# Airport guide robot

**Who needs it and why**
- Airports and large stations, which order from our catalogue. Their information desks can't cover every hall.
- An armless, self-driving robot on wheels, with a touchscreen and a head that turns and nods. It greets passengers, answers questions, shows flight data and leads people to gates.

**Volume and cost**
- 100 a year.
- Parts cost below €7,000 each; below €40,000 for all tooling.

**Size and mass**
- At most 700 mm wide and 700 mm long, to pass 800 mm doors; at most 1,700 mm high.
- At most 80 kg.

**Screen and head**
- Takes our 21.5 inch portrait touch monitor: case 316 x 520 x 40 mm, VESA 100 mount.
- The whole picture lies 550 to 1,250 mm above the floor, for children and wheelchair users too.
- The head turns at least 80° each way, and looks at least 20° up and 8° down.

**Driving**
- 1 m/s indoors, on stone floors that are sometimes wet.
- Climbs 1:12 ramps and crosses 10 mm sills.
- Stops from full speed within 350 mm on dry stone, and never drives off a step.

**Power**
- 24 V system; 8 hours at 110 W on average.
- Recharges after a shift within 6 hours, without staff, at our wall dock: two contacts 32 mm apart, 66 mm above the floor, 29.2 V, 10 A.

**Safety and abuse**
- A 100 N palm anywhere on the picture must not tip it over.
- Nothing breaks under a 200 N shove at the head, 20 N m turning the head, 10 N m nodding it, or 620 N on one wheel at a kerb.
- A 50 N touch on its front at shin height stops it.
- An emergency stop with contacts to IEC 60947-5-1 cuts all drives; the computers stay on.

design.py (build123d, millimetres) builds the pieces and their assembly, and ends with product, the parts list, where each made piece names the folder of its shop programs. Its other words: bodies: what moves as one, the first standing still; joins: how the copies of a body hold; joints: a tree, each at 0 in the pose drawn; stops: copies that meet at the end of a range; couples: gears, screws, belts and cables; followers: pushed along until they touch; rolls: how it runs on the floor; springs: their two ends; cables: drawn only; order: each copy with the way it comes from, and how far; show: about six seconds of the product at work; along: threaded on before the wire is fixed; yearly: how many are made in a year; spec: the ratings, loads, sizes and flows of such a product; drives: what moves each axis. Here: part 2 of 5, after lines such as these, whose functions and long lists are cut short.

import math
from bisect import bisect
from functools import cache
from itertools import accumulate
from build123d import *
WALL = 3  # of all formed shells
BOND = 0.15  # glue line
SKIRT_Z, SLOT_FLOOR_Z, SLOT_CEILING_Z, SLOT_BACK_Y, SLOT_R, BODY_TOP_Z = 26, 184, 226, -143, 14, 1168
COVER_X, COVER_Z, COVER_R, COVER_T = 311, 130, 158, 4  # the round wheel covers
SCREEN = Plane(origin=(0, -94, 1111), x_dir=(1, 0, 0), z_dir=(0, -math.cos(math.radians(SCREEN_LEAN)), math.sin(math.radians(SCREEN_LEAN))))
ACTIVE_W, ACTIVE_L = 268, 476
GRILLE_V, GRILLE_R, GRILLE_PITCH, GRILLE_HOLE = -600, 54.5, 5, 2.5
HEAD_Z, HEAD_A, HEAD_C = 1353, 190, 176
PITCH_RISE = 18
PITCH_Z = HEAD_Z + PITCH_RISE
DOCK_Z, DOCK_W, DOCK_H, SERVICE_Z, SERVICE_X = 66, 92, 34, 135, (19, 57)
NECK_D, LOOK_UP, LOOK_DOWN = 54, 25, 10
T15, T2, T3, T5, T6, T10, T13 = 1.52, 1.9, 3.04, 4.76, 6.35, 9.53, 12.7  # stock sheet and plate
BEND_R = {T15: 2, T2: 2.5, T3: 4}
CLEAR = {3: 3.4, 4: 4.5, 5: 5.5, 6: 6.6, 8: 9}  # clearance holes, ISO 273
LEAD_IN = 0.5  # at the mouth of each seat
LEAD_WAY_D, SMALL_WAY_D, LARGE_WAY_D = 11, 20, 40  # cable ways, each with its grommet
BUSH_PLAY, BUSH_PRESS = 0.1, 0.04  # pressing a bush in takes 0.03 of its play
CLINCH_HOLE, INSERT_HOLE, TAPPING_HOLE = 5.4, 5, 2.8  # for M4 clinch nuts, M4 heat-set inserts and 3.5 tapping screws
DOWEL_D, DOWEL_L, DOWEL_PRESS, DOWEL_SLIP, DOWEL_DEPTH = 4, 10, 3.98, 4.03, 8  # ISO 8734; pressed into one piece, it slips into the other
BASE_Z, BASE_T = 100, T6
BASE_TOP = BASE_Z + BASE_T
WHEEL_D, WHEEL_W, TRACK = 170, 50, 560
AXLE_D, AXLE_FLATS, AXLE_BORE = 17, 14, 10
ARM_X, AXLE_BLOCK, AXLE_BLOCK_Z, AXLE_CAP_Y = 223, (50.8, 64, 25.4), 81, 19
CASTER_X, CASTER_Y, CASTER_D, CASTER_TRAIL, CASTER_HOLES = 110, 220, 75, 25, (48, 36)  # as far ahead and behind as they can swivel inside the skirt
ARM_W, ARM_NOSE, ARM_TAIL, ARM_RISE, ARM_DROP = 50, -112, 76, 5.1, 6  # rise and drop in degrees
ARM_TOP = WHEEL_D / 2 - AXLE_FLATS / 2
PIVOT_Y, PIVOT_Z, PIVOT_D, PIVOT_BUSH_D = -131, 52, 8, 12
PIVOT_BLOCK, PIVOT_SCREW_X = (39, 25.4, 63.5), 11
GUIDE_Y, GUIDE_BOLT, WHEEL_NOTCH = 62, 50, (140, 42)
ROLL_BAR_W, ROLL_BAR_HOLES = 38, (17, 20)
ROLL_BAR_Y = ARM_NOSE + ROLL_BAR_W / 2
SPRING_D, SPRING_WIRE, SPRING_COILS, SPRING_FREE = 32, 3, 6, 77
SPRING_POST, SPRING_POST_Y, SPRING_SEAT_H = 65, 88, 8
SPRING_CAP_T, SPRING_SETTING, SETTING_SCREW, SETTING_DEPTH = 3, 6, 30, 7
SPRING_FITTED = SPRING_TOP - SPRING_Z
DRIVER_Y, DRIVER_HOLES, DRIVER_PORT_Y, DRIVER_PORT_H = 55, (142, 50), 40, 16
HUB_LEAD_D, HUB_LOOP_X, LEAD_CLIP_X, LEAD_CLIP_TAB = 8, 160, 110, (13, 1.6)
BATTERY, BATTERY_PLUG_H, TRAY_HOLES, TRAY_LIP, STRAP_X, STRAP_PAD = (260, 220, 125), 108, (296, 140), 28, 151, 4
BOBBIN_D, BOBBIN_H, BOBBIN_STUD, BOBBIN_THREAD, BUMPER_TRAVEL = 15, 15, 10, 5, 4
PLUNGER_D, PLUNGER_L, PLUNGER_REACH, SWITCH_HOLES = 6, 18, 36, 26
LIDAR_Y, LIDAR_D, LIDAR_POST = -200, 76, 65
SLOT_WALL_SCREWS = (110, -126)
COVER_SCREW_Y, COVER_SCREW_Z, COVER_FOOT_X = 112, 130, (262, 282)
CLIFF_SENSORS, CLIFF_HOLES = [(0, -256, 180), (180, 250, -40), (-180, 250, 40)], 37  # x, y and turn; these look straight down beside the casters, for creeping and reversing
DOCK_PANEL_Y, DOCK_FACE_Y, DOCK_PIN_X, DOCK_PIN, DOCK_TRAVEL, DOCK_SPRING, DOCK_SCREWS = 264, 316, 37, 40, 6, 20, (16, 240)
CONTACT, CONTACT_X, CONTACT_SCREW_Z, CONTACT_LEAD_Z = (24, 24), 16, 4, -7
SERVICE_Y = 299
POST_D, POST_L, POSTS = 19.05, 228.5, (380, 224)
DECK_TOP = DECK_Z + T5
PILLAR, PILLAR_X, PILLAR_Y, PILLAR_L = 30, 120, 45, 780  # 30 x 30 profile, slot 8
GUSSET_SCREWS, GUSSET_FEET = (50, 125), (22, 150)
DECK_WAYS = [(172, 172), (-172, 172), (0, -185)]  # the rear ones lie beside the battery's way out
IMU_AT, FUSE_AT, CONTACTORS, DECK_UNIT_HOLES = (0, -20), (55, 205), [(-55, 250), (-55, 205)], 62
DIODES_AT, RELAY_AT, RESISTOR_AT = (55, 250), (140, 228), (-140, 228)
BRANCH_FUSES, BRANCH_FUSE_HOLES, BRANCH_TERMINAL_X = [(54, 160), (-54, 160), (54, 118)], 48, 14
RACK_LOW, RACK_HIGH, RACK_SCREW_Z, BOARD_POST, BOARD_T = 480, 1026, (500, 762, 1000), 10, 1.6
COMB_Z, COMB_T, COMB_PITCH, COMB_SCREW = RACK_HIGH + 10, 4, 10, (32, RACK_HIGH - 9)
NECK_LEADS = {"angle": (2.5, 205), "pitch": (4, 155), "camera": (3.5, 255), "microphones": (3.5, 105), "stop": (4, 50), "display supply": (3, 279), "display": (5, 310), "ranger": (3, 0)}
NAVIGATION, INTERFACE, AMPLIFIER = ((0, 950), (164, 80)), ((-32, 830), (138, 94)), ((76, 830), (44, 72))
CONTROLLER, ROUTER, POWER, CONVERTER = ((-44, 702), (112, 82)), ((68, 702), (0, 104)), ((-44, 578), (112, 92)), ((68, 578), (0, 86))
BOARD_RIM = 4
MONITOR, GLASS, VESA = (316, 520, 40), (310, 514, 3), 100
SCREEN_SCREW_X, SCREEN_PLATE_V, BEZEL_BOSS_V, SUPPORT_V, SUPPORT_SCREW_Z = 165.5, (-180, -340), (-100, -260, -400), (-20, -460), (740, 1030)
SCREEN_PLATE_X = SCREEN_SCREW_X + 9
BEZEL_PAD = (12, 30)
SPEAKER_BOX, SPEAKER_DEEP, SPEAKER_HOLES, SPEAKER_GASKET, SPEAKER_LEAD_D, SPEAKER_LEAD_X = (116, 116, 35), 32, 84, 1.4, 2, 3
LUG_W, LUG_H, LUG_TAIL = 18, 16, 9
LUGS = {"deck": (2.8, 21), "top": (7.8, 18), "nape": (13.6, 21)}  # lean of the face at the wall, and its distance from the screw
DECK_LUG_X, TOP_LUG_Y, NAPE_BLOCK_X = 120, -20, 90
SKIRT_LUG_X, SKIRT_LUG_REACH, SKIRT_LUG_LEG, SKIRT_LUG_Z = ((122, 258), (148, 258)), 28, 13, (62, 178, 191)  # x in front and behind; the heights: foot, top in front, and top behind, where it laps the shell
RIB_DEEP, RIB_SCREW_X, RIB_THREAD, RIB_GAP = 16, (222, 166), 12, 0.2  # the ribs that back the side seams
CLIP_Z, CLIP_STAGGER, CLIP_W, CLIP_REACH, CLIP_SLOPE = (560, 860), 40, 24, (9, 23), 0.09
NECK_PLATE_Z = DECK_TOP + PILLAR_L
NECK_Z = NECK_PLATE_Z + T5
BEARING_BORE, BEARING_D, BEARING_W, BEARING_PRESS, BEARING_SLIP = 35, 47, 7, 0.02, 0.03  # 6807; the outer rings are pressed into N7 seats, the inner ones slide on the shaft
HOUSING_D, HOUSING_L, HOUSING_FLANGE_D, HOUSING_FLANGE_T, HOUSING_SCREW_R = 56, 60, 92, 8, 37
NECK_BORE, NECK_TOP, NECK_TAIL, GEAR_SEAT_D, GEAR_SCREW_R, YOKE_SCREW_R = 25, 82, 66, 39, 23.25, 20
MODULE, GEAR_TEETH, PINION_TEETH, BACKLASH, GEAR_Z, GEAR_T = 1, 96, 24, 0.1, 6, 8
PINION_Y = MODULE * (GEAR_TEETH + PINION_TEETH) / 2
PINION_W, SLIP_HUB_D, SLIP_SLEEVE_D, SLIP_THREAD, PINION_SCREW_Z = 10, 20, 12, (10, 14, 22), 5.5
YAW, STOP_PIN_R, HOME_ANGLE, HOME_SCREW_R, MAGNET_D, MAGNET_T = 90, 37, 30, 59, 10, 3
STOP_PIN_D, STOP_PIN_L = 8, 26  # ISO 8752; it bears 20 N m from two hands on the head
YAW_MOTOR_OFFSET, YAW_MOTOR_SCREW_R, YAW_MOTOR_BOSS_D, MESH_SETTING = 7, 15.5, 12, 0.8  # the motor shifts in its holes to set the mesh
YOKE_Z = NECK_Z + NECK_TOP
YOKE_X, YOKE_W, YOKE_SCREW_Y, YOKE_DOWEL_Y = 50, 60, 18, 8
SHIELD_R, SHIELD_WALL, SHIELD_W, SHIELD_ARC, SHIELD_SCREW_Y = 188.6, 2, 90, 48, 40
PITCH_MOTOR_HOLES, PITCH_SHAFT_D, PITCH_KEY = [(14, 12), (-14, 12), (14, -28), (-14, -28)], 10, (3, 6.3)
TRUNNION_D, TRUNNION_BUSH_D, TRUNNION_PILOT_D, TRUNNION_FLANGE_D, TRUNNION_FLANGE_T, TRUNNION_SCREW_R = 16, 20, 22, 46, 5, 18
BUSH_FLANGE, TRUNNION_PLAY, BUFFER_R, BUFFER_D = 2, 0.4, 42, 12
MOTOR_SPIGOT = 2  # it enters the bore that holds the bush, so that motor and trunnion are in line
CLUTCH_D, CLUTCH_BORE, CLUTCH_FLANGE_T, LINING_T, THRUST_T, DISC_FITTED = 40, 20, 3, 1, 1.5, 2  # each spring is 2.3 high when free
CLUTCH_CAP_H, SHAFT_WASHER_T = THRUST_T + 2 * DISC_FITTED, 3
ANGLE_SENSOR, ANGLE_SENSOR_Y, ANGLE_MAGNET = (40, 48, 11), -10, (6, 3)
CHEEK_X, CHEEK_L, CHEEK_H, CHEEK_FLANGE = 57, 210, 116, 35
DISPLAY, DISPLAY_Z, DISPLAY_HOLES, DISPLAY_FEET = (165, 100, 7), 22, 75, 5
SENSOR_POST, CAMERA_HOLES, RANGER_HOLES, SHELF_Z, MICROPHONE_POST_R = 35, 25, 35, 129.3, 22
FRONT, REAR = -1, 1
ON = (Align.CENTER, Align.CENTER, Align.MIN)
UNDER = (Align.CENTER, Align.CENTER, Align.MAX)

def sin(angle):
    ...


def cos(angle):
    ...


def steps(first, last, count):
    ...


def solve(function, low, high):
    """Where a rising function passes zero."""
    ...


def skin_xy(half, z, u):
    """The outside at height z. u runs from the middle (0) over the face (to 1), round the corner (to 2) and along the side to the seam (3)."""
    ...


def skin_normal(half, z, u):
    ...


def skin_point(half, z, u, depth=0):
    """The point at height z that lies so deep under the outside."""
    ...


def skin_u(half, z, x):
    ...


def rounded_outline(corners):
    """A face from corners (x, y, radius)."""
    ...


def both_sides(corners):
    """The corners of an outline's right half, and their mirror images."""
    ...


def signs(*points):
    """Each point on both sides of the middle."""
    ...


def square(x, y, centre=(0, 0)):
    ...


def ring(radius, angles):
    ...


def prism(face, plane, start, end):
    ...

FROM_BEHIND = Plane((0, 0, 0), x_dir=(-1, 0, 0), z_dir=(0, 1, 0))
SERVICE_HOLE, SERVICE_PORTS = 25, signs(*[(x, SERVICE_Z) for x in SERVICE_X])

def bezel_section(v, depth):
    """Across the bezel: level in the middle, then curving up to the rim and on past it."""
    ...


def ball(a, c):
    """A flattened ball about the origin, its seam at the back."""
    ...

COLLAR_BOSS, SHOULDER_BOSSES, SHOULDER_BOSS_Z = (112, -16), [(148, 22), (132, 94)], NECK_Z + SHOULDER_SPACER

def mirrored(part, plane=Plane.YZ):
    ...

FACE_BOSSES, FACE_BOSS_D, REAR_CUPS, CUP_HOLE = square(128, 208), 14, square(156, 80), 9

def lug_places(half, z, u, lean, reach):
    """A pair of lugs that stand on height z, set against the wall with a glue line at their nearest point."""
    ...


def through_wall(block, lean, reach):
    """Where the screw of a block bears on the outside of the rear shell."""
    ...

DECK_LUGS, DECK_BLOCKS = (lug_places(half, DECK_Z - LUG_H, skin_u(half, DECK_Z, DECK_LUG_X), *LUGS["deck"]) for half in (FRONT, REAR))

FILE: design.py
TOP_LUGS = lug_places(FRONT, NECK_Z, solve(lambda u: skin_xy(FRONT, NECK_Z, u)[1] - TOP_LUG_Y, 2, 3), *LUGS["top"])
NAPE_BLOCKS = lug_places(REAR, NECK_Z, skin_u(REAR, NECK_Z, NAPE_BLOCK_X), *LUGS["nape"])
REAR_BLOCKS = [(block, LUGS[kind]) for kind, blocks in (("deck", DECK_BLOCKS), ("nape", NAPE_BLOCKS)) for block in blocks]
REAR_SHELL_SCREWS = [through_wall(block, *sizes) for block, sizes in REAR_BLOCKS]


def skirt_lug_places(half, x):
    """A pair of skirt lugs, each about its screw on the base plate, its own x pointing at the wall."""
    u = skin_u(half, BASE_TOP, x)
    n = skin_normal(half, BASE_TOP, u)
    out = Vector(n.X, n.Y, 0).normalized()
    at = skin_point(half, BASE_TOP, u, WALL) - out * SKIRT_LUG_REACH
    return [Plane((side * at.X, at.Y, BASE_TOP), x_dir=(side * out.X, out.Y, 0), z_dir=(0, 0, 1)) for side in (1, -1)]


SKIRT_LUGS = [place for half, row in zip((FRONT, REAR), SKIRT_LUG_X) for x in row for place in skirt_lug_places(half, x)]


def skirt_lug(x, top, lift=0):
    """A rib that is bonded up the skirt's wall, past the edge of the base plate; its foot stands on the plate, or so far above it."""
    place, u = skirt_lug_places(FRONT, x)[0], skin_u(FRONT, BASE_TOP, x)

    def wall(z):
        near = [place.to_local_coords(skin_point(FRONT, z, u + du, WALL)) for du in steps(-0.2, 0.2, 100)]
        return min(p.X for p in near if abs(p.Y) < LUG_W / 2 + 0.5) - BOND / 2, z - BASE_TOP

    face = [wall(z) for z in steps(SKIRT_LUG_Z[0], top, 16)]
    leg = [(r - SKIRT_LUG_LEG, z) for r, z in face[::-1]]
    foot = [(leg[0][0], 3 * LUG_H), (LUG_TAIL / 2, LUG_H), (-LUG_TAIL, LUG_H), (-LUG_TAIL, 0), (SKIRT_LUG_REACH - SKIRT_LUG_LEG, 0)]
    back = [leg[0], *[(r, z + lift) for r, z in foot], (foot[-1][0], -BASE_T - 2), leg[-1]]
    with BuildPart() as rib:
        with BuildSketch(Plane.XZ):
            with BuildLine():
                Spline(*face)
                Polyline(face[-1], *back, face[0])
            make_face()
        extrude(amount=LUG_W / 2, both=True)
        with Locations((0, 0, lift)):
            Cylinder(INSERT_HOLE / 2, 11, align=ON, mode=Mode.SUBTRACT)
    return rib.part


def make_skirt_lug():
    return skirt_lug(SKIRT_LUG_X[0][0], SKIRT_LUG_Z[1], BOBBIN_H)


def make_wing_lug():
    return skirt_lug(SKIRT_LUG_X[0][1], SKIRT_LUG_Z[1], BOBBIN_H)


def make_rear_skirt_lug():
    return skirt_lug(SKIRT_LUG_X[1][0], SKIRT_LUG_Z[2])


def make_rear_wing_lug():
    return skirt_lug(SKIRT_LUG_X[1][1], SKIRT_LUG_Z[2])


def side_wall(half, y, z):
    """The inside of the left flank, so far from the seam."""
    return skin_point(half, z, solve(lambda u: y - abs(skin_xy(half, z, u)[1]), 2, 3), WALL)


def rib_x(z):
    return min(side_wall(half, T13 / 2 + 1, z).X for half in (FRONT, REAR)) - RIB_GAP


def make_seam_rib():
    """Stands between deck and neck plate; the edges of both shells lie on it. Built flat, its y up."""
    edge = [(rib_x(z), z) for z in steps(DECK_TOP, NECK_PLATE_Z, 39)]
    inner = [(x - RIB_DEEP, z) for x, z in edge[-3:2:-1]]
    foot, ear = (x - 9 for x in RIB_SCREW_X)
    with BuildPart() as rib:
        with BuildSketch():
            with BuildLine():
                Spline(*edge)
                Polyline(edge[-1], (ear, NECK_PLATE_Z), (ear, edge[-2][1]), inner[0])
                Spline(*inner)
                Polyline(inner[-1], (foot, edge[1][1]), (foot, DECK_TOP), edge[0])
            make_face()
        extrude(amount=T13)
        with Locations(*RIB_ENDS):
            Hole(2.5, RIB_THREAD)
    return rib.part


RIB_ENDS = [Plane((x, z, T13 / 2), z_dir=(0, way, 0)) for x, z, way in zip(RIB_SCREW_X, (DECK_TOP, NECK_PLATE_Z), (-1, 1))]


def make_seam_clip():
    """Bonded inside a shell's edge, it hooks behind the seam rib. Its x points at the seam, its y into the body."""
    near, far = CLIP_REACH
    finger = RIB_DEEP + 0.7
    with BuildPart() as clip:
        with BuildSketch():
            Polygon((-near, 0), (-near, finger), (-2, finger), (2, finger + 2), (2, finger + 4), (-near - 5, finger + 4), (-far, 4), (-far, CLIP_SLOPE * (far - near)), align=None)
        extrude(amount=CLIP_W / 2, both=True)
    return clip.part


def clip_places(half, z):
    """A left and a right clip, each laid along the wall with a glue line."""
    inward = Vector(-2, 0, rib_x(z + 1) - rib_x(z - 1)).normalized()
    near, far = (side_wall(half, y, z) for y in CLIP_REACH)
    along = (Vector(0, -half, 0) - inward * ((far - near).dot(inward) / abs(far.Y - near.Y) - CLIP_SLOPE)).normalized()
    origin = near + along * CLIP_REACH[0] + inward * (BOND / 2)
    sides = [[Vector(side * v.X, v.Y, v.Z) for v in (origin, along, inward)] for side in (1, -1)]
    return [Plane(origin, x_dir=along, z_dir=along.cross(inward)) for origin, along, inward in sides]


SEAM_CLIPS = [place for half in (FRONT, REAR) for z in CLIP_Z for place in clip_places(half, z + half * CLIP_STAGGER / 2)]


def plan(planes):
    return [(plane.origin.X, plane.origin.Y) for plane in planes]


def make_bezel_boss():
    """Stands beside the monitor; its pad slopes as the back of the bezel does. Its x points outward."""
    backs = [bezel_section(v + end * BEZEL_PAD[1] / 2, WALL) for v in BEZEL_BOSS_V for end in (1, -1)]

    def height(x):
        return min((back @ solve(lambda t: (back @ t).X - SCREEN_SCREW_X - x, 0.5, 1)).Z for back in backs) + MONITOR[2] - BOND / 2

    top = [(x, height(x)) for x in steps(-BEZEL_PAD[0] / 2, BEZEL_PAD[0] / 2 - 1, 4)]
    with BuildPart() as boss:
        Cylinder(5.5, MONITOR[2] - 4, align=ON)
        with BuildSketch(Plane.XZ):
            with BuildLine():
                Spline(*top)
                Polyline(top[-1], (BEZEL_PAD[0] / 2, top[-1][1]), (BEZEL_PAD[0] / 2, MONITOR[2] - 4), (top[0][0], MONITOR[2] - 4), top[0])
            make_face()
        extrude(amount=BEZEL_PAD[1] / 2, both=True)
        Cylinder(INSERT_HOLE / 2, 12, align=ON, mode=Mode.SUBTRACT)
    return boss.part


def head_wall(x, z):
    """How far ahead of the middle the head's inside lies at x and z, and the way that it faces there."""
    a, c = HEAD_A - WALL, HEAD_C - WALL
    y = a * math.sqrt(1 - (x / a) ** 2 - (z / c) ** 2)
    return y, Vector(x / a ** 2, y / a ** 2, z / c ** 2).normalized()


def head_stalk(spot, start, diameter):
    """A round stalk from the head frame to the inside of the ball, its end domed to suit. The end falls toward the stalk's own x."""
    reach, n = head_wall(*spot)
    dome = HEAD_A - 4 * WALL
    with BuildPart() as stalk:
        Cylinder(diameter / 2, reach - start + diameter, align=ON)
        with Locations(Vector(0, 0, reach - start) - Vector(math.hypot(n.X, n.Z), 0, n.Y) * (dome + BOND)):
            Sphere(dome, rotation=(90, 0, 180), mode=Mode.INTERSECT)
    return stalk.part


FACE_PLATE_Y = CHEEK_L / 2 + T3
CUP_FLOOR = 4


def make_face_boss():
    with BuildPart() as boss:
        add(head_stalk(FACE_BOSSES[0], FACE_PLATE_Y, FACE_BOSS_D))
        Cylinder(INSERT_HOLE / 2, 12, align=ON, mode=Mode.SUBTRACT)
    return boss.part


def make_head_cup():
    with BuildPart() as cup:
        add(head_stalk(REAR_CUPS[0], CHEEK_L / 2, 17))
        Cylinder(CLEAR[4] / 2, CUP_FLOOR, align=ON, mode=Mode.SUBTRACT)
        with Locations((0, 0, CUP_FLOOR)):
            Cylinder(CUP_HOLE / 2, 80, align=ON, mode=Mode.SUBTRACT)
    return cup.part


# ================================================================ chassis
def holes(points, diameter, plane=Plane.XY, reach=30):
    """Through holes, as a list of cutters."""
    return [Solid.make_cylinder(diameter / 2, 2 * reach, Plane(plane.from_local_coords((*point, -reach)), x_dir=plane.x_dir, z_dir=plane.z_dir)) for point in points]


def mouths(builder, diameter):
    return [edge for edge in builder.edges().filter_by(GeomType.CIRCLE) if abs(2 * edge.radius - diameter) < 0.001]


def angle_section(leg_x, leg_y, t):
    """A sheet with one bend, the outside of its corner at the origin; the legs may be negative."""
    tx, ty = math.copysign(t, leg_x), math.copysign(t, leg_y)
    return rounded_outline([(0, 0, BEND_R[t] + t), (leg_x, 0, 0), (leg_x, ty, 0), (tx, ty, BEND_R[t]), (tx, leg_y, 0), (0, leg_y, 0)])


def channel_section(width, leg, t):
    """A sheet with two bends, its back on the x axis."""
    return rounded_outline(both_sides([(width / 2, 0, BEND_R[t] + t), (width / 2, leg, 0), (width / 2 - t, leg, 0), (width / 2 - t, t, BEND_R[t])]))


CASTER_BOLTS = [hole for end in (FRONT, REAR) for side in (1, -1) for hole in square(*CASTER_HOLES, (side * CASTER_X, end * CASTER_Y))]
PIVOT_BLOCK_HOLES = signs(*[(ARM_X + side * PIVOT_SCREW_X, PIVOT_Y) for side in (1, -1)])
GUIDES, SPRING_POSTS = signs((ARM_X, GUIDE_Y)), square(2 * ARM_X, 2 * SPRING_POST_Y)
COVER_FOOT_HOLES = signs(*[(x, side * COVER_SCREW_Y) for x in COVER_FOOT_X for side in (1, -1)])
CLIFF_SCREWS = [(x + dx, y + dy) for x, y, turn in CLIFF_SENSORS for dx, dy in ring(CLIFF_HOLES / 2, (turn, turn + 180))]
LIDAR_POSTS, LIDAR_SCREWS = ring(45, (30, 150, 270)), ring(25, (90, 210, 330))
LIDAR_POST_HOLES = [(x, y + LIDAR_Y) for x, y in LIDAR_POSTS]
BASE_WAY, DRIVER_WAY, SENSOR_WAYS = (0, 190), (0, 143), signs((195, -158))
LEAD_CLIPS = signs((LEAD_CLIP_X, DRIVER_Y + DRIVER_PORT_Y + LEAD_CLIP_TAB[0]))
PLUNGER_ENDS = [lug.from_local_coords((-LUG_TAIL - PLUNGER_D / 2, 0)) for lug in SKIRT_LUGS[:2]]  # the middles of their round ends, which touch the lugs
BUMPER_SWITCHES = [(end.X, end.Y - PLUNGER_D / 2 + PLUNGER_REACH) for end in PLUNGER_ENDS]
SWITCH_SCREWS = [(x + side * SWITCH_HOLES / 2, y) for x, y in BUMPER_SWITCHES for side in (1, -1)]


def make_base_plate():
    wheel_well, dock_notch, lug = TRACK / 2 - WHEEL_W / 2 - 6, DOCK_PIN_X + 18, SKIRT_LUGS[0]
    side = [(125, 278, 30), (180, 268, 20), (213, 242, 20), (250, 186, 10), (250, 140, 10), (294, 128, 6), (294, 96, 6), (wheel_well, 96, 8), (wheel_well, WHEEL_NOTCH[1], 5), (*WHEEL_NOTCH, 10)]
    bumper_stop = [lug.from_local_coords((SKIRT_LUG_REACH - SKIRT_LUG_LEG, y)) for y in (-LUG_W, LUG_W)]
    front = [(end.X, end.Y + BUMPER_TRAVEL, 30) for end in bumper_stop] + [(x, -y, r) for x, y, r in side[1:]]
    with BuildPart() as plate:
        with BuildSketch():
            add(rounded_outline(both_sides(front + side[::-1] + [(dock_notch, side[0][1], 4), (dock_notch, DOCK_PANEL_Y - 8, 5)])))
        extrude(amount=BASE_T)
        add(holes([BASE_WAY, DRIVER_WAY], LARGE_WAY_D) + holes(SENSOR_WAYS, SMALL_WAY_D), mode=Mode.SUBTRACT)
        add(holes(PIVOT_BLOCK_HOLES + square(*POSTS), CLEAR[6]) + holes(SPRING_POSTS + signs(DOCK_SCREWS), CLEAR[5]) + holes(plan(SKIRT_LUGS), CLEAR[4]), mode=Mode.SUBTRACT)
        add(holes(GUIDES + CASTER_BOLTS, 6) + holes(square(*TRAY_HOLES), 5) + holes(CLIFF_SCREWS + LIDAR_POST_HOLES + LEAD_CLIPS, 3), mode=Mode.SUBTRACT)
        add(holes(COVER_FOOT_HOLES + signs(SLOT_WALL_SCREWS) + square(*DRIVER_HOLES, (0, DRIVER_Y)) + SWITCH_SCREWS, 4), mode=Mode.SUBTRACT)
    return plate.part


AXLE_SLOT = (AXLE_D + 0.1, ARM_TOP + AXLE_FLATS - AXLE_BLOCK_Z)  # shallower than the axle, so that block and arm squeeze its flats
AXLE_CAP_HOLES = [(0, AXLE_CAP_Y), (0, -AXLE_CAP_Y)]
AXLE_CAP_Z = ARM_TOP - T3 - T10  # it backs the arm's web, and is thick enough for 12 N m on its screws


def make_axle_block():
    with BuildPart() as block:
        Box(*AXLE_BLOCK, align=ON)
        Box(AXLE_BLOCK[0], *AXLE_SLOT, align=ON, mode=Mode.SUBTRACT)
        add(holes(AXLE_CAP_HOLES, 8) + holes([(0, 0)], 6), mode=Mode.SUBTRACT)
    return block.part


def make_axle_cap():
    with BuildPart() as cap:
        with BuildSketch():
            RectangleRounded(ARM_W - 16, 2 * AXLE_CAP_Y + 30, 6)
        extrude(amount=T10)
        add(holes(AXLE_CAP_HOLES, CLEAR[8]), mode=Mode.SUBTRACT)
    return cap.part


def make_wheel_arm():
    """A channel, open below; its flanges run on past the web to the pivot."""
    side = rounded_outline([(ARM_TAIL, ARM_TOP, 0), (ARM_NOSE, ARM_TOP, 0), (ARM_NOSE, PIVOT_Z + 15, 2), (PIVOT_Y - 13, PIVOT_Z + 15, 10), (PIVOT_Y - 13, PIVOT_Z - 13, 10),
                            (PIVOT_Y + 60, PIVOT_Z - 13, 20), (ARM_TAIL, ARM_TOP - 24, 5)])
    with BuildPart() as arm:
        extrude(Plane.XZ.offset(-ARM_TAIL) * Pos(0, ARM_TOP) * Rot(0, 0, 180) * channel_section(ARM_W, 45, T3), ARM_TAIL - PIVOT_Y + 20, dir=(0, -1, 0))
        add(prism(side, Plane.YZ, -ARM_W, ARM_W), mode=Mode.INTERSECT)
        with BuildSketch(Plane.XY.offset(ARM_TOP)):
            with Locations((0, GUIDE_Y)):
                SlotOverall(16, 10, rotation=90)
            with Locations(*AXLE_CAP_HOLES):
                Circle(8.4 / 2)  # ISO 273, fine
            with Locations(*square(*ROLL_BAR_HOLES, (0, ROLL_BAR_Y))):
                Circle(CLEAR[6] / 2)
        extrude(amount=-T3, mode=Mode.SUBTRACT)
        add(holes([(PIVOT_Y, PIVOT_Z)], PIVOT_D, Plane.YZ, ARM_W), mode=Mode.SUBTRACT)
    return arm.part


ROLL_BAR_SCREWS = signs(*square(*ROLL_BAR_HOLES, (ARM_X, 0)))


def make_anti_roll_bar():
    with BuildPart() as bar:
        with BuildSketch():
            RectangleRounded(2 * ARM_X + ARM_W - 10, ROLL_BAR_W, 4)
        extrude(amount=T10)
        add(holes(ROLL_BAR_SCREWS, CLEAR[6]), mode=Mode.SUBTRACT)
    return bar.part


PIVOT_THREAD = 14


def make_pivot_block():
    """It hangs under the base plate."""
    with BuildPart() as block:
        Box(*PIVOT_BLOCK, align=UNDER)
        add(holes([(0, PIVOT_Z - BASE_Z)], PIVOT_BUSH_D, Plane.YZ), mode=Mode.SUBTRACT)
        chamfer(mouths(block, PIVOT_BUSH_D), LEAD_IN)
        with Locations(*signs((PIVOT_SCREW_X, 0))):
            Hole(3, PIVOT_THREAD)
    return block.part


def turned(profile):
    """A round piece from its half section of (radius, z)."""
    with BuildPart() as piece:
        with BuildSketch(Plane.XZ):
            Polygon(*profile, align=None)
        revolve(axis=Axis.Z)
    return piece.part


def bush_profile(shaft, seat, length):
    """A flanged bush for a reamed seat; its flange stands on z = 0."""
    inner, outer = (shaft + BUSH_PLAY) / 2, (seat + BUSH_PRESS) / 2
    return [(inner + 0.4, BUSH_FLANGE), (outer + 2, BUSH_FLANGE), (outer + 2, 0), (outer, 0), (outer, 0.5 - length), (outer - 0.5, -length), (inner, -length), (inner, BUSH_FLANGE - 0.4)]


PIVOT_BUSH = bush_profile(PIVOT_D, PIVOT_BUSH_D, 12)


def make_pivot_bush():
    return turned(PIVOT_BUSH)

def make_spring_plate():
    side = [(10, SPRING_POST_Y + 10, 5), (SPRING_D / 2 + 2, SPRING_D / 2, 20)]
    with BuildPart() as plate:
        with BuildSketch():
            add(rounded_outline(both_sides([(x, -y, r) for x, y, r in side] + side[::-1])))
        extrude(amount=T6)
        add(holes([(0, SPRING_POST_Y), (0, -SPRING_POST_Y)], CLEAR[5]) + holes([(0, 0)], 6), mode=Mode.SUBTRACT)
    return plate.part


def seat_profile():
    """A cone that centres the foot of a wheel's spring."""
    foot = SPRING_D / 2 - SPRING_WIRE - 0.5
    return [(CLEAR[6] / 2, SPRING_SEAT_H), (foot - 2, SPRING_SEAT_H), (foot, 0), (CLEAR[6] / 2, 0)]


def make_spring_seat():
    return turned(seat_profile())


def cap_profile():
    """Its flange lies on the spring at z = 0; the setting screw stands in the point of its drilled hole."""
    (bore, _), (tip, _), (foot, _), _ = seat_profile()
    point = SPRING_CAP_T - SETTING_DEPTH - 1.37
    return [(bore, SPRING_CAP_T), (SPRING_D / 2 + 1, SPRING_CAP_T), (SPRING_D / 2 + 1, 0), (foot, 0), (tip, -SPRING_SEAT_H), (0, -SPRING_SEAT_H), (0, point), (bore, point + 0.6 * bore)]


def make_spring_cap():
    return turned(cap_profile())


def tube(outer, inner, length):
    with BuildPart() as piece:
        Cylinder(outer / 2, length, align=ON)
        Cylinder(inner / 2, length, align=ON, mode=Mode.SUBTRACT)
    return piece.part


def make_wheel_spring():
    return tube(SPRING_D, SPRING_D - 2 * SPRING_WIRE, SPRING_FITTED)


def make_battery_tray():
    """A lip stands up before and behind the battery."""
    with BuildPart() as tray:
        with BuildSketch(Plane.YZ):
            add(channel_section(BATTERY[1] + 2 * (T3 + BEND_R[T3]), TRAY_LIP, T3))
        extrude(amount=TRAY_HOLES[0] / 2 + 14, both=True)
        with BuildSketch():
            with GridLocations(116, 0, 2, 1):
                RectangleRounded(90, 150, 12)
        extrude(amount=T3, mode=Mode.SUBTRACT)
        add(holes(square(*TRAY_HOLES), CLEAR[5]) + holes(signs((STRAP_X, 0)), CLINCH_HOLE), mode=Mode.SUBTRACT)
    return tray.part


def make_battery_strap():
    inside, top, r = BATTERY[0] / 2 + 1, BATTERY[2] + STRAP_PAD, BEND_R[T2]
    half = [(inside, top, r), (inside, 0, r + T2), (STRAP_X + 10, 0, 0), (STRAP_X + 10, T2, 0), (inside + T2, T2, r), (inside + T2, top + T2, r + T2)]
    with BuildPart() as strap:
        with BuildSketch(Plane.XZ):
            add(rounded_outline(half + [(-x, z, radius) for x, z, radius in half[::-1]]))
        extrude(amount=20, both=True)
        add(holes(signs((STRAP_X, 0)), CLEAR[4]), mode=Mode.SUBTRACT)
    return strap.part


def make_strap_pad():
    with BuildPart() as pad:
        Box(220, 36, STRAP_PAD + 2, align=UNDER)  # squeezed by a third
    return pad.part


def make_lidar_plate():
    with BuildPart() as plate:
        with BuildSketch():
            Circle(53)
            Circle(12, mode=Mode.SUBTRACT)
        extrude(amount=T3)
        add(holes(LIDAR_POSTS + LIDAR_SCREWS, CLEAR[3]), mode=Mode.SUBTRACT)
    return plate.part


SLOT_WALL_WAY = (135, 30)  # height and diameter


def make_slot_wall():
    def reach(z):
        return min(skin_point(FRONT, z, solve(lambda u: skin_point(FRONT, z, u, WALL).Y - SLOT_BACK_Y, 2, 3), WALL).X - 0.7, COVER_X - 0.7)

    edge = [(round(reach(z), 1), z, 0) for z in steps(SLOT_FLOOR_Z - 1, SLOT_CEILING_Z + 10, 4)]
    with BuildPart() as wall:
        extrude(Plane.YZ.offset(-COVER_X) * Pos(SLOT_BACK_Y, BASE_TOP) * angle_section(26, 140, T15), 2 * COVER_X, dir=(1, 0, 0))
        add(prism(rounded_outline(both_sides([(135, BASE_TOP, 0), (135, 150, 10), *edge])), Plane.XZ, 100, 150), mode=Mode.INTERSECT)
        add(holes(signs(SLOT_WALL_SCREWS), CLEAR[4], Plane.XY.offset(BASE_TOP)) + holes([(0, SLOT_WALL_WAY[0])], SLOT_WALL_WAY[1], Plane.XZ.offset(-SLOT_BACK_Y)), mode=Mode.SUBTRACT)
    return wall.part


def make_cover_bracket():
    face = COVER_X + BOND
    with BuildPart() as bracket:
        with BuildSketch(Plane.XZ):
            with Locations((face, 0)):
                add(angle_section(COVER_FOOT_X[0] - 9 - face, COVER_SCREW_Z - BASE_TOP + 12, T3))
        extrude(amount=13, both=True)
        add(holes([(x, 0) for x in COVER_FOOT_X], CLEAR[4]) + holes([(0, COVER_SCREW_Z - BASE_TOP)], CLINCH_HOLE, Plane.YZ.offset(face)), mode=Mode.SUBTRACT)
    return bracket.part


def make_dock_bracket():
    with BuildPart() as bracket:
        with BuildSketch(Plane.YZ):
            with Locations((DOCK_PANEL_Y, BASE_TOP + T3)):
                add(angle_section(DOCK_SCREWS[1] - 11 - DOCK_PANEL_Y, DOCK_Z - 22 - BASE_TOP - T3, T3))
        extrude(amount=DOCK_PIN_X + 11, both=True)
        add(holes(signs(DOCK_SCREWS), CLEAR[5], Plane.XY.offset(BASE_TOP)), mode=Mode.SUBTRACT)
        panel = FROM_BEHIND.offset(DOCK_PANEL_Y)
        add(holes(signs((DOCK_PIN_X, DOCK_Z)), 5.1, panel, 10) + holes(signs((CONTACT_X, DOCK_Z + CONTACT_LEAD_Z)), LEAD_WAY_D, panel, 10), mode=Mode.SUBTRACT)
    return bracket.part


CARRIER_L, CONTACT_POCKET = DOCK_FACE_Y - DOCK_PANEL_Y - DOCK_SPRING, 2


def make_dock_carrier():
    """Built on its back, where the springs bear."""
    with BuildPart() as carrier:
        with BuildSketch():
            RectangleRounded(DOCK_W, DOCK_H, 4)
        extrude(amount=CARRIER_L)
        with Locations((0, 4, 0)):
            Cylinder(6, DOCK_SPRING - DOCK_TRAVEL, align=UNDER)
        with Locations(*signs((DOCK_PIN_X, 0, CARRIER_L))):
            CounterBoreHole(3.3, 5.6, DOCK_FACE_Y - DOCK_PANEL_Y - DOCK_PIN)
        with Locations(*signs((CONTACT_X, 0, CARRIER_L))):
            Box(CONTACT[0] + 0.8, CONTACT[1] + 0.8, CONTACT_POCKET, align=UNDER, mode=Mode.SUBTRACT)
        with Locations(*signs((CONTACT_X, CONTACT_SCREW_Z, CARRIER_L))):
            Hole(2, 11)
        add(holes(signs((CONTACT_X, CONTACT_LEAD_Z)), 5, reach=CARRIER_L), mode=Mode.SUBTRACT)
    return carrier.part


def make_dock_contact():
    with BuildPart() as contact:
        with BuildSketch():
            RectangleRounded(*CONTACT, 2)
        extrude(amount=T3)
        with Locations((0, CONTACT_SCREW_Z, T3)):
            CounterSinkHole(CLEAR[3] / 2, 3.4, counter_sink_angle=90)
    return contact.part


DOCK_SPRING_D, DOCK_SPRING_WIRE = 9, 0.8


def make_dock_spring():
    return tube(DOCK_SPRING_D, DOCK_SPRING_D - 2 * DOCK_SPRING_WIRE, DOCK_SPRING)


def make_service_panel():
    with BuildPart() as panel:
        with BuildSketch(Plane.YZ):
            with Locations((SERVICE_Y, BASE_TOP + T3)):
                add(angle_section(DOCK_SCREWS[1] - 11 - SERVICE_Y, SERVICE_Z + 18 - BASE_TOP - T3, T2))
        extrude(amount=SERVICE_X[1] + 17, both=True)
        add(holes(signs(DOCK_SCREWS), CLEAR[5], Plane.XY.offset(BASE_TOP)) + holes(SERVICE_PORTS, 19.3, FROM_BEHIND.offset(SERVICE_Y)), mode=Mode.SUBTRACT)
    return panel.part


# ================================================================ mast
POST_THREAD = 16


def make_deck_post():
    with BuildPart() as post:
        Cylinder(POST_D / 2, POST_L, align=ON)
        chamfer(post.edges().filter_by(GeomType.CIRCLE), 0.5)
        with Locations(Plane.XY.offset(POST_L), Plane.XY.rotated((180, 0, 0))):
            Hole(3, POST_THREAD)
    return post.part


PILLARS = signs((PILLAR_X, PILLAR_Y))
PILLAR_SIDE, PILLAR_BACK = PILLAR_X + PILLAR / 2, PILLAR_Y + PILLAR / 2
GUSSET_FOOT_HOLES = signs(*[(PILLAR_SIDE + GUSSET_FEET[0], PILLAR_Y + side * GUSSET_FEET[1] / 2) for side in (1, -1)])
DECK_UNIT_SCREWS = [(x + side * DECK_UNIT_HOLES / 2, y) for x, y in (IMU_AT, FUSE_AT, *CONTACTORS, DIODES_AT, RELAY_AT, RESISTOR_AT) for side in (1, -1)]
DECK_UNIT_SCREWS += [(x + side * BRANCH_FUSE_HOLES / 2, y) for x, y in BRANCH_FUSES for side in (1, -1)]


def make_deck():
    side = [(138, 273, 20), (203, 238, 20), (232, 120, 40)]
    with BuildPart() as deck:
        with BuildSketch():
            add(rounded_outline(both_sides([(x, -y, r) for x, y, r in side] + side[::-1])))
            with Locations(*DECK_WAYS):
                Circle(LARGE_WAY_D / 2, mode=Mode.SUBTRACT)
            with Locations(*signs((115, -185))):
                RectangleRounded(110, 80, 20, mode=Mode.SUBTRACT)
        extrude(amount=T5)
        add(holes(square(*POSTS) + GUSSET_FOOT_HOLES, CLEAR[6]) + holes(PILLARS, CLEAR[8]) + holes(signs((RIB_SCREW_X[0], 0)), CLEAR[5]), mode=Mode.SUBTRACT)
        add(holes(plan(DECK_LUGS + DECK_BLOCKS), CLEAR[4]) + holes(DECK_UNIT_SCREWS, 4), mode=Mode.SUBTRACT)
    return deck.part


def grommet(hole, sheet, wall):
    r, lip = hole / 2, min(wall, 2)
    return turned([(r - wall, -lip), (r + lip, -lip), (r + lip, 0), (r, 0), (r, sheet), (r + lip, sheet), (r + lip, sheet + lip), (r - wall, sheet + lip)])


PILLAR_SLOT = [(4.1, 15), (4.1, 12.8), (8.25, 12.8), (8.25, 10.1), (4.15, 6)]
PILLAR_SECTION = [(x * cos(a) - y * sin(a), x * sin(a) + y * cos(a)) for a in (0, 90, 180, 270) for x, y in [(15, 14.2), (14.2, 15)] + PILLAR_SLOT + [(-x, y) for x, y in PILLAR_SLOT[::-1]]]
PILLAR_CORE, PILLAR_THREAD = 6.8, 24


def make_pillar():
    with BuildPart() as pillar:
        with BuildSketch():
            Polygon(*PILLAR_SECTION, align=None)
            Circle(PILLAR_CORE / 2, mode=Mode.SUBTRACT)
        extrude(amount=PILLAR_L)
        with Locations(Plane.XY.offset(PILLAR_L), Plane.XY.rotated((180, 0, 0))):
            Hole(4, PILLAR_THREAD)
    return pillar.part


def make_gusset():
    half, top = GUSSET_FEET[1] / 2 + 15, GUSSET_SCREWS[1] + 20
    with BuildPart() as gusset:
        with BuildSketch(Plane.XZ):
            add(angle_section(GUSSET_FEET[0] + 12, top, T3))
        extrude(amount=half, both=True)
        add(prism(rounded_outline(both_sides([(half, 0, 0), (half, 22, 8), (16, top, 8)])), Plane.YZ, -5, 50), mode=Mode.INTERSECT)
        add(holes([(GUSSET_FEET[0], side * GUSSET_FEET[1] / 2) for side in (1, -1)], CLEAR[6]) + holes([(0, z) for z in GUSSET_SCREWS], CLEAR[6], Plane.YZ), mode=Mode.SUBTRACT)
    return gusset.part


def rack_holes(*units):
    return [hole for centre, (x, y) in units for hole in dict.fromkeys(square(x, y, centre))]


RACK_SCREWS = signs(*[(PILLAR_X, z) for z in RACK_SCREW_Z])
RACK_WAYS = [(-60, 766), (34, 766), (-60, 502)]  # seen from behind


def make_rack_panel():
    with BuildPart() as panel:
        with BuildSketch():
            with Locations((0, (RACK_LOW + RACK_HIGH) / 2)):
                RectangleRounded(2 * PILLAR_SIDE - 1, RACK_HIGH - RACK_LOW, 8)
        extrude(amount=T5)
        add(holes(RACK_SCREWS, CLEAR[6]) + holes(RACK_WAYS, SMALL_WAY_D) + holes(signs(COMB_SCREW), 4), mode=Mode.SUBTRACT)
        add(holes(rack_holes(NAVIGATION, INTERFACE, AMPLIFIER, CONTROLLER, ROUTER, POWER, CONVERTER), 3), mode=Mode.SUBTRACT)
    return panel.part


COMB_X = {name: COMB_PITCH * ((len(NECK_LEADS) - 1) / 2 - k) for k, name in enumerate(NECK_LEADS)}  # seen from behind
COMB_SQUEEZED = 0.9 * COMB_T


def make_lead_comb():
    """Rubber; each lead is pressed down a slit into a hole that is half a millimetre too small for it."""
    low, high = COMB_SCREW[1] - 9, COMB_Z + 8
    with BuildPart() as comb:
        with BuildSketch():
            with Locations((0, (low + high) / 2)):
                RectangleRounded(2 * COMB_SCREW[0] + 20, high - low, 4)
            for name, x in COMB_X.items():
                with Locations((x, COMB_Z)):
                    Circle((NECK_LEADS[name][0] - 0.5) / 2, mode=Mode.SUBTRACT)
                    Rectangle(1.5, high - COMB_Z, align=(Align.CENTER, Align.MIN), mode=Mode.SUBTRACT)
        extrude(amount=COMB_T)
        add(holes(signs(COMB_SCREW), CLEAR[4]), mode=Mode.SUBTRACT)
    return comb.part


def bare_board(spacing):
    with BuildPart() as board:
        with BuildSketch():
            RectangleRounded(spacing[0] + 2 * BOARD_RIM, spacing[1] + 2 * BOARD_RIM, 3)
        extrude(amount=BOARD_T)
        add(holes(square(*spacing), 3.2), mode=Mode.SUBTRACT)
    return board.part


# the plugs of the two boards, about each board's middle
POWER_PLUGS = {"battery": (-40, -38), "safety": (-8, -38), "fans": (12, -38), "amplifier": (32, -38),
               "controller": (-42, 38), "navigation": (-25, 38), "router": (25, 38), "converter": (42, 38)}
CONTROLLER_PLUGS = {"supply": (-40, -36), "drives": (-18, -36), "wheels": (4, -36), "sonars": (24, -36), "angle": (41, -36), "navigation": (52, 20), "cliffs": (52, -10),
                    "yaw": (-34, 36), "pitch": (-6, 36), "home": (20, 36), "watchdog": (-52, 20)}


def make_power_board():
    return bare_board(POWER[1])


def make_controller_board():
    return bare_board(CONTROLLER[1])


SCREEN_PLATE_H = -MONITOR[2] - T3
SCREEN_PLATE_SCREWS, BEZEL_BOSSES = (signs(*[(SCREEN_SCREW_X, v) for v in places]) for places in (SCREEN_PLATE_V, BEZEL_BOSS_V))
VESA_HOLES, SPEAKER_SCREWS = square(VESA, VESA, (0, -ACTIVE_L / 2)), square(SPEAKER_HOLES, SPEAKER_HOLES, (0, GRILLE_V))


def make_screen_plate():
    half = SCREEN_PLATE_X
    with BuildPart() as plate:
        with BuildSketch():
            add(rounded_outline(both_sides([(half, -14, 8), (half, -466, 8), (60, -510, 30), (60, GRILLE_V - 58, 8)])))
            with Locations((0, -90), (0, -386)):
                RectangleRounded(220, 100, 20, mode=Mode.SUBTRACT)
            with Locations((0, GRILLE_V)):
                Circle(15, mode=Mode.SUBTRACT)
        extrude(amount=T3)
        add(holes(SCREEN_PLATE_SCREWS + BEZEL_BOSSES + VESA_HOLES, CLEAR[4]) + holes(SPEAKER_SCREWS, 3.9), mode=Mode.SUBTRACT)  # VESA 100
    return plate.part


@cache
def make_left_screen_support():
    back = SCREEN.offset(SCREEN_PLATE_H)
    top, foot = SUPPORT_V

    def side(v, h):
        point = back.from_local_coords((0, v, h))
        return point.Y, point.Z

    outline = rounded_outline([(*side(top, 5), 0), (*side(foot, 5), 0), (*side(foot, -30), 10), (PILLAR_BACK, SUPPORT_SCREW_Z[0] - 25, 10), (PILLAR_BACK, SUPPORT_SCREW_Z[1] + 22, 10), (*side(top, -30), 10)])
    window = rounded_outline([(*side(top - 120, -38), 10), (*side(foot + 45, -38), 10), (PILLAR_Y - 28, SUPPORT_SCREW_Z[0] + 10, 10), (PILLAR_Y - 28, SUPPORT_SCREW_Z[1] - 75, 10)])
    with BuildPart() as support:
        across = Plane(back.from_local_coords((PILLAR_SIDE, top, 0)), x_dir=(1, 0, 0), z_dir=-back.y_dir)
        extrude(across * angle_section(SCREEN_PLATE_X - PILLAR_SIDE, -260, T2), top - foot, dir=across.z_dir)
        add(prism(outline, Plane.YZ, 100, 200), mode=Mode.INTERSECT)
        add(prism(window, Plane.YZ, 100, 200), mode=Mode.SUBTRACT)
        add(holes([(PILLAR_Y, z) for z in SUPPORT_SCREW_Z], CLEAR[6], Plane.YZ.offset(PILLAR_SIDE)), mode=Mode.SUBTRACT)
        add(holes(SCREEN_PLATE_SCREWS[::2], CLINCH_HOLE, back) + holes(BEZEL_BOSSES[::2], CLEAR[4], back), mode=Mode.SUBTRACT)
    return support.part


def make_right_screen_support():
    return mirrored(make_left_screen_support())


def make_speaker_box():
    wide, long, deep = SPEAKER_BOX
    with BuildPart() as box:
        with BuildSketch():
            RectangleRounded(wide, long, 12)
        extrude(amount=deep)
        with BuildSketch(Plane.XY.offset(2.5)):
            RectangleRounded(wide - 5, long - 5, 9.5)
            with Locations(*square(SPEAKER_HOLES, SPEAKER_HOLES)):
                Circle(4.5, mode=Mode.SUBTRACT)
        extrude(amount=deep - 5, mode=Mode.SUBTRACT)
        with Locations((0, 0, deep)):
            Hole(47, 3)
        add(holes(square(SPEAKER_HOLES, SPEAKER_HOLES), TAPPING_HOLE, reach=deep) + holes(signs((SPEAKER_LEAD_X, 0)), SPEAKER_LEAD_D, reach=3), mode=Mode.SUBTRACT)  # the leads fill their holes
    return box.part


def make_speaker_gasket():
    with BuildPart() as gasket:
        with BuildSketch():
            RectangleRounded(104, 104, 10)
            Circle(47, mode=Mode.SUBTRACT)
        extrude(amount=2)  # squeezed to SPEAKER_GASKET
        add(holes(square(SPEAKER_HOLES, SPEAKER_HOLES), 4), mode=Mode.SUBTRACT)
    return gasket.part


# ================================================================ neck
HOUSING_SCREWS, GEAR_SCREWS, YOKE_SCREWS = ring(HOUSING_SCREW_R, (90, 210, 330)), ring(GEAR_SCREW_R, (0, 90, 180, 270)), ring(YOKE_SCREW_R, (45, 135, 225, 315))
YAW_MOTOR_HOLES = [(x, y + YAW_MOTOR_OFFSET) for x, y in ring(YAW_MOTOR_SCREW_R, (0, 60, 120, 180))]
YAW_MOTOR_SCREWS = [(x, y + PINION_Y) for x, y in YAW_MOTOR_HOLES]
STOP_PIN, HOME_SCREW, NECK_WAY = (0, -STOP_PIN_R), ring(HOME_SCREW_R, [HOME_ANGLE]), (80, 62)
# Each pair is a round dowel, which locates, and a diamond pin, which clocks: it is pressed in with its lands square to the line between the two.
NECK_DOWELS, CHEEK_DOWELS = signs((YOKE_SCREW_R, 0)), square(2 * YOKE_X - T10, 2 * YOKE_DOWEL_Y)


def make_neck_plate():
    with BuildPart() as plate:
        with BuildSketch():
            add(rounded_outline(both_sides([(174, -48, 8), (177, 80, 10), (146, 110, 14), (104, 156, 8)])))
            with Locations(NECK_WAY):
                Circle(SMALL_WAY_D / 2, mode=Mode.SUBTRACT)
        extrude(amount=T5)
        add(holes([(0, 0)], HOUSING_D + 0.3) + holes([(0, PINION_Y)], YAW_MOTOR_BOSS_D + MESH_SETTING) + holes([STOP_PIN], CLEAR[STOP_PIN_D]) + holes(PILLARS, CLEAR[8]), mode=Mode.SUBTRACT)
        add(holes(HOUSING_SCREWS + plan(TOP_LUGS + NAPE_BLOCKS) + signs(COLLAR_BOSS, *SHOULDER_BOSSES), CLEAR[4]), mode=Mode.SUBTRACT)
        add(holes(signs((RIB_SCREW_X[1], 0)), CLEAR[5]) + holes(YAW_MOTOR_SCREWS, 3 + MESH_SETTING) + holes(HOME_SCREW, 3), mode=Mode.SUBTRACT)
    return plate.part


def housing_profile():
    body, flange, seat, land = HOUSING_D / 2, HOUSING_FLANGE_D / 2, (BEARING_D - BEARING_PRESS) / 2, BEARING_D / 2 - 1.7
    return [(seat + 0.5, 0), (body - 0.5, 0), (body, -0.5), (body, -T5), (flange, -T5), (flange, -T5 - HOUSING_FLANGE_T), (body, -T5 - HOUSING_FLANGE_T), (body, 0.5 - HOUSING_L), (body - 0.5, -HOUSING_L),
            (seat + 0.5, -HOUSING_L), (seat, 0.5 - HOUSING_L), (seat, BEARING_W - HOUSING_L), (land, BEARING_W - HOUSING_L), (land, -BEARING_W), (seat, -BEARING_W), (seat, -0.5)]


def make_neck_housing():
    with BuildPart() as housing:
        add(turned(housing_profile()))
        add(holes(HOUSING_SCREWS, 4) + holes([STOP_PIN], STOP_PIN_D), mode=Mode.SUBTRACT)
    return housing.part


CLIP_GROOVE = (33, 1.6)  # DIN 471, 35
NECK_THREAD, NECK_MOUTH = 11, 2.5  # the mouth's chamfer takes a grommet's lip


def neck_profile():
    bore, journal, seat, neck = NECK_BORE / 2, (BEARING_BORE - BEARING_SLIP) / 2, GEAR_SEAT_D / 2, NECK_D / 2
    return [(bore + NECK_MOUTH, NECK_TOP), (neck - 0.5, NECK_TOP), (neck, NECK_TOP - 0.5), (neck, GEAR_Z + GEAR_T), (seat, GEAR_Z + GEAR_T), (seat, 0.3), (seat - 0.3, 0), (journal, 0),
            (journal, 1 - NECK_TAIL), (journal - 1, -NECK_TAIL), (bore + 1, -NECK_TAIL), (bore, 1 - NECK_TAIL), (bore, NECK_TOP - NECK_MOUTH)]


def make_neck_shaft():
    with BuildPart() as shaft:
        add(turned(neck_profile()))
        with Locations((0, 0, -HOUSING_L - CLIP_GROOVE[1])):
            add(tube(BEARING_BORE + 1, *CLIP_GROOVE), mode=Mode.SUBTRACT)
        with Locations(*[(x, y, NECK_TOP) for x, y in YOKE_SCREWS]):
            Hole(2, NECK_THREAD)
        with Locations(*[(x, y, NECK_TOP) for x, y in NECK_DOWELS]):
            Hole(DOWEL_SLIP / 2, DOWEL_DEPTH)
        with Locations(*[(x, y, GEAR_Z + GEAR_T) for x, y in GEAR_SCREWS]):
            Cylinder(1.5, NECK_THREAD, align=ON, mode=Mode.SUBTRACT)
    return shaft.part


def spacer_profile():
    inner, outer, length = BEARING_BORE / 2 + 0.1, 19.3, HOUSING_L - 2 * BEARING_W
    return [(inner, length), (outer, length), (outer, 0), (inner, 0)]


def make_bearing_spacer():
    return turned(spacer_profile())


def gear_outline(teeth):
    """Involute teeth of 20 degrees, one of them centred on x."""
    pitch = MODULE * teeth / 2
    base, root, tip = pitch * cos(20), pitch - 1.25 * MODULE, pitch + MODULE

    def half_angle(radius):
        roll = [math.acos(min(base / r, 1)) for r in (pitch, radius)]
        return math.degrees((math.pi * MODULE / 2 - BACKLASH) / 2 / pitch + math.tan(roll[0]) - roll[0] - math.tan(roll[1]) + roll[1])

    edges = []
    for k in range(teeth):
        turn = 360 * k / teeth
        rise, fall = ([ring(r, [turn + side * half_angle(r)])[0] for r in (root, (root + tip) / 2, tip)] for side in (-1, 1))
        edges += [Edge.make_three_point_arc(*rise), Edge.make_line(rise[2], fall[2]), Edge.make_three_point_arc(*fall[::-1]),
                  Edge.make_line(fall[0], ring(root, [turn + 360 / teeth - half_angle(root)])[0])]
    return Face(Wire(edges))


def arc_slot(radius, first, last, width):
    with BuildSketch() as outline:
        with BuildLine(mode=Mode.PRIVATE) as middle:
            CenterArc((0, 0), radius, first, last - first)
        SlotArc(middle.edge(), width)
    return outline.face()


GEAR_BORE, GEAR_STOP = GEAR_SEAT_D + 0.1, (STOP_PIN_R, 270 - YAW - 3, 270 + YAW + 3, STOP_PIN_D + 2)
MAGNET_AT, MAGNET_HOLE = ring(STOP_PIN_R, [HOME_ANGLE]), (MAGNET_D + 0.3, MAGNET_T)


def make_yaw_gear():
    with BuildPart() as gear:
        with BuildSketch():
            add(gear_outline(GEAR_TEETH))
            Circle(GEAR_BORE / 2, mode=Mode.SUBTRACT)
            add(arc_slot(*GEAR_STOP), mode=Mode.SUBTRACT)
        extrude(amount=GEAR_T)
        chamfer(mouths(gear, GEAR_BORE), LEAD_IN)
        add(holes(GEAR_SCREWS, CLEAR[3]) + holes(MAGNET_AT, 3), mode=Mode.SUBTRACT)
        with Locations(*MAGNET_AT):
            Cylinder(MAGNET_HOLE[0] / 2, MAGNET_HOLE[1], align=ON, mode=Mode.SUBTRACT)
    return gear.part


PINION_BORE = SLIP_SLEEVE_D + 0.03


def make_yaw_pinion():
    with BuildPart() as pinion:
        extrude(gear_outline(PINION_TEETH), PINION_W, dir=(0, 0, 1))
        add(holes([(0, 0)], PINION_BORE), mode=Mode.SUBTRACT)
        chamfer(mouths(pinion, PINION_BORE), LEAD_IN)
    return pinion.part


YOKE_CHEEK_SCREWS, SHIELD_SCREWS = square(2 * YOKE_X - T10, 2 * YOKE_SCREW_Y), [(0, SHIELD_SCREW_Y), (0, -SHIELD_SCREW_Y)]


def make_yoke_base():
    with BuildPart() as base:
        with BuildSketch():
            add(rounded_outline(both_sides([(14, -SHIELD_SCREW_Y - 9, 6), (YOKE_X + 2, -YOKE_W / 2, 4), (YOKE_X + 2, YOKE_W / 2, 4), (14, SHIELD_SCREW_Y + 9, 6)])))
            Circle(NECK_BORE / 2, mode=Mode.SUBTRACT)
        extrude(amount=T5)
        add(holes(YOKE_SCREWS + YOKE_CHEEK_SCREWS, CLEAR[4]) + holes(SHIELD_SCREWS, 3.9) + holes(NECK_DOWELS + CHEEK_DOWELS, DOWEL_PRESS), mode=Mode.SUBTRACT)
    return base.part


YOKE_H = PITCH_Z - YOKE_Z - T5


def make_yoke_cheek():
    """Built about the pitch axis, its outer face up. Its foot is milled square and dowelled, so that the two bushes are in line."""
    with BuildPart() as cheek:
        with BuildSketch():
            add(rounded_outline(both_sides([(YOKE_W / 2, -YOKE_H, 0), (YOKE_W / 2, 28, 20)])))
            with Locations((0, -88)):
                SlotOverall(56, 26, rotation=90, mode=Mode.SUBTRACT)
        extrude(amount=T10)
        add(holes([(0, 0)], TRUNNION_BUSH_D) + holes([(0, -BUFFER_R)], STOP_PIN_D), mode=Mode.SUBTRACT)
        chamfer(ShapeList(mouths(cheek, TRUNNION_BUSH_D)).sort_by(Axis.Z)[-1], LEAD_IN)
        add(holes(PITCH_MOTOR_HOLES, CLEAR[4]), mode=Mode.SUBTRACT)
        with Locations(*[Plane((x, -YOKE_H, T10 / 2), z_dir=(0, -1, 0)) for x in (YOKE_SCREW_Y, -YOKE_SCREW_Y)]):
            Hole(2, NECK_THREAD)
        with Locations(*[Plane((x, -YOKE_H, T10 / 2), z_dir=(0, -1, 0)) for x in (YOKE_DOWEL_Y, -YOKE_DOWEL_Y)]):
            Hole(DOWEL_SLIP / 2, DOWEL_DEPTH)
    return cheek.part


TRUNNION_BUSH = bush_profile(TRUNNION_D, TRUNNION_BUSH_D, T10 - MOTOR_SPIGOT - 0.5)


def make_trunnion_bush():
    return turned(TRUNNION_BUSH)


TRUNNION_SCREWS = ring(TRUNNION_SCREW_R, (0, 120, 240))
TRUNNION_BORE, ANGLE_POCKET = PITCH_SHAFT_D + 0.02, ANGLE_MAGNET[0] + 0.1


# Both trunnions are built about the outer face of their head cheek.
TRUNNION_SHOULDER, TRUNNION_TIP = (x - CHEEK_X - T3 for x in (YOKE_X + BUSH_FLANGE + TRUNNION_PLAY, YOKE_X - T10 + MOTOR_SPIGOT + 1))


def trunnion_profile():
    """Its flange stands on z = 0; the pilot ends just short of the bush."""
    pin, pilot, flange = TRUNNION_D / 2, TRUNNION_PILOT_D / 2, TRUNNION_FLANGE_D / 2
    return [(0, TRUNNION_FLANGE_T), (flange - 0.5, TRUNNION_FLANGE_T), (flange, TRUNNION_FLANGE_T - 0.5), (flange, 0), (pilot, 0), (pilot, TRUNNION_SHOULDER + 0.5), (pilot - 0.5, TRUNNION_SHOULDER),
            (pin, TRUNNION_SHOULDER), (pin, TRUNNION_TIP + 0.5), (pin - 0.5, TRUNNION_TIP), (0, TRUNNION_TIP)]


def make_trunnion():
    with BuildPart() as trunnion:
        add(turned(trunnion_profile()))
        add(holes(TRUNNION_SCREWS, CLEAR[4]), mode=Mode.SUBTRACT)
        with Locations((0, 0, TRUNNION_TIP)):
            Cylinder(ANGLE_POCKET / 2, ANGLE_MAGNET[1], align=ON, mode=Mode.SUBTRACT)
    return trunnion.part


def drive_trunnion_profile():
    """Its flange carries the lining; the cheek, the thrust washer and the springs sit on its pilot."""
    bore, pin, collar, pilot, flange = TRUNNION_BORE / 2, TRUNNION_D / 2, TRUNNION_PILOT_D / 2, (CLUTCH_BORE - 0.06) / 2, CLUTCH_D / 2
    face = -T3 - LINING_T
    return [(bore, CLUTCH_CAP_H), (pilot - 0.5, CLUTCH_CAP_H), (pilot, CLUTCH_CAP_H - 0.5), (pilot, face), (flange, face), (flange, face - CLUTCH_FLANGE_T), (collar, face - CLUTCH_FLANGE_T),
            (collar, TRUNNION_SHOULDER), (pin, TRUNNION_SHOULDER), (pin, TRUNNION_TIP + 0.5), (pin - 0.5, TRUNNION_TIP), (bore + 0.4, TRUNNION_TIP), (bore, TRUNNION_TIP + 0.4)]


def make_drive_trunnion():
    with BuildPart() as trunnion:
        add(turned(drive_trunnion_profile()))
        Box(PITCH_KEY[1] + 0.1, PITCH_KEY[0] + 0.02, 60, align=(Align.MIN, Align.CENTER, Align.CENTER), mode=Mode.SUBTRACT)  # DIN 6885, 3 x 3
    return trunnion.part


def make_clutch_cap():
    """Keyed to the motor's shaft and screwed down on the trunnion, it sets the springs."""
    with BuildPart() as cap:
        with BuildSketch():
            Circle(CLUTCH_D / 2 + 1)
            Circle(PITCH_SHAFT_D / 2 + 0.15, mode=Mode.SUBTRACT)
            Rectangle(PITCH_KEY[1] + 0.3, PITCH_KEY[0] + 0.3, align=(Align.MIN, Align.CENTER), mode=Mode.SUBTRACT)
        extrude(amount=T3)
    return cap.part

def make_neck_shield():
    """Built about the pitch axis."""
    with BuildPart() as shield:
        with Locations(*[(x, y, YOKE_Z - PITCH_Z) for x, y in SHIELD_SCREWS]):
            Cylinder(5, 40, align=UNDER)
        Sphere(SHIELD_R - SHIELD_WALL / 2, rotation=(0, 90, 180), mode=Mode.INTERSECT)
        with BuildPart():
            add(ball(SHIELD_R, SHIELD_R), rotation=(0, 90, 0))
            add(ball(SHIELD_R - SHIELD_WALL, SHIELD_R - SHIELD_WALL), rotation=(0, 90, 0), mode=Mode.SUBTRACT)
            with BuildSketch(Plane.XY.offset(-SHIELD_R - 1)):
                RectangleRounded(SHIELD_W, 2 * SHIELD_R * sin(SHIELD_ARC), 35)
                Circle(NECK_D / 2 + 0.5, mode=Mode.SUBTRACT)
            extrude(amount=SHIELD_R / 2, mode=Mode.INTERSECT)
        with Locations(*[(x, y, YOKE_Z - PITCH_Z) for x, y in SHIELD_SCREWS]):
            Hole(TAPPING_HOLE / 2, 12)
    return shield.part


# ================================================================ head frame
def head_cheek(pilot_hole, nuts=()):
    """The left one, built about the pitch axis, its x pointing back."""
    with BuildPart() as cheek:
        with BuildSketch(Plane.XZ.offset(PITCH_RISE)):
            add(channel_section(CHEEK_L, CHEEK_FLANGE, T3))
        extrude(amount=CHEEK_H / 2, both=True)
        with BuildSketch():
            add(arc_slot(BUFFER_R, 270 - LOOK_DOWN, 270 + LOOK_UP, BUFFER_D + 1.4))
            with Locations(*signs((62, -PITCH_RISE))):
                RectangleRounded(44, 76, 10)
        extrude(amount=T3, mode=Mode.SUBTRACT)
        add(holes([(0, 0)], pilot_hole) + holes(nuts, CLINCH_HOLE), mode=Mode.SUBTRACT)
        for end, hole in ((FRONT, CLEAR[4]), (REAR, CLINCH_HOLE)):
            add(holes([(z - PITCH_RISE, x - CHEEK_X) for x, z in REAR_CUPS[:2]], hole, Plane.YZ.offset(end * CHEEK_L / 2), 10), mode=Mode.SUBTRACT)
    return cheek.part


def make_left_head_cheek():
    return head_cheek(CLUTCH_BORE)


def make_right_head_cheek():
    return mirrored(head_cheek(TRUNNION_PILOT_D + 0.3, TRUNNION_SCREWS), Plane.XZ)


DISPLAY_SCREWS, MICROPHONE_POSTS = square(DISPLAY_HOLES, DISPLAY_HOLES, (0, DISPLAY_Z)), ring(MICROPHONE_POST_R, (30, 150, 270))
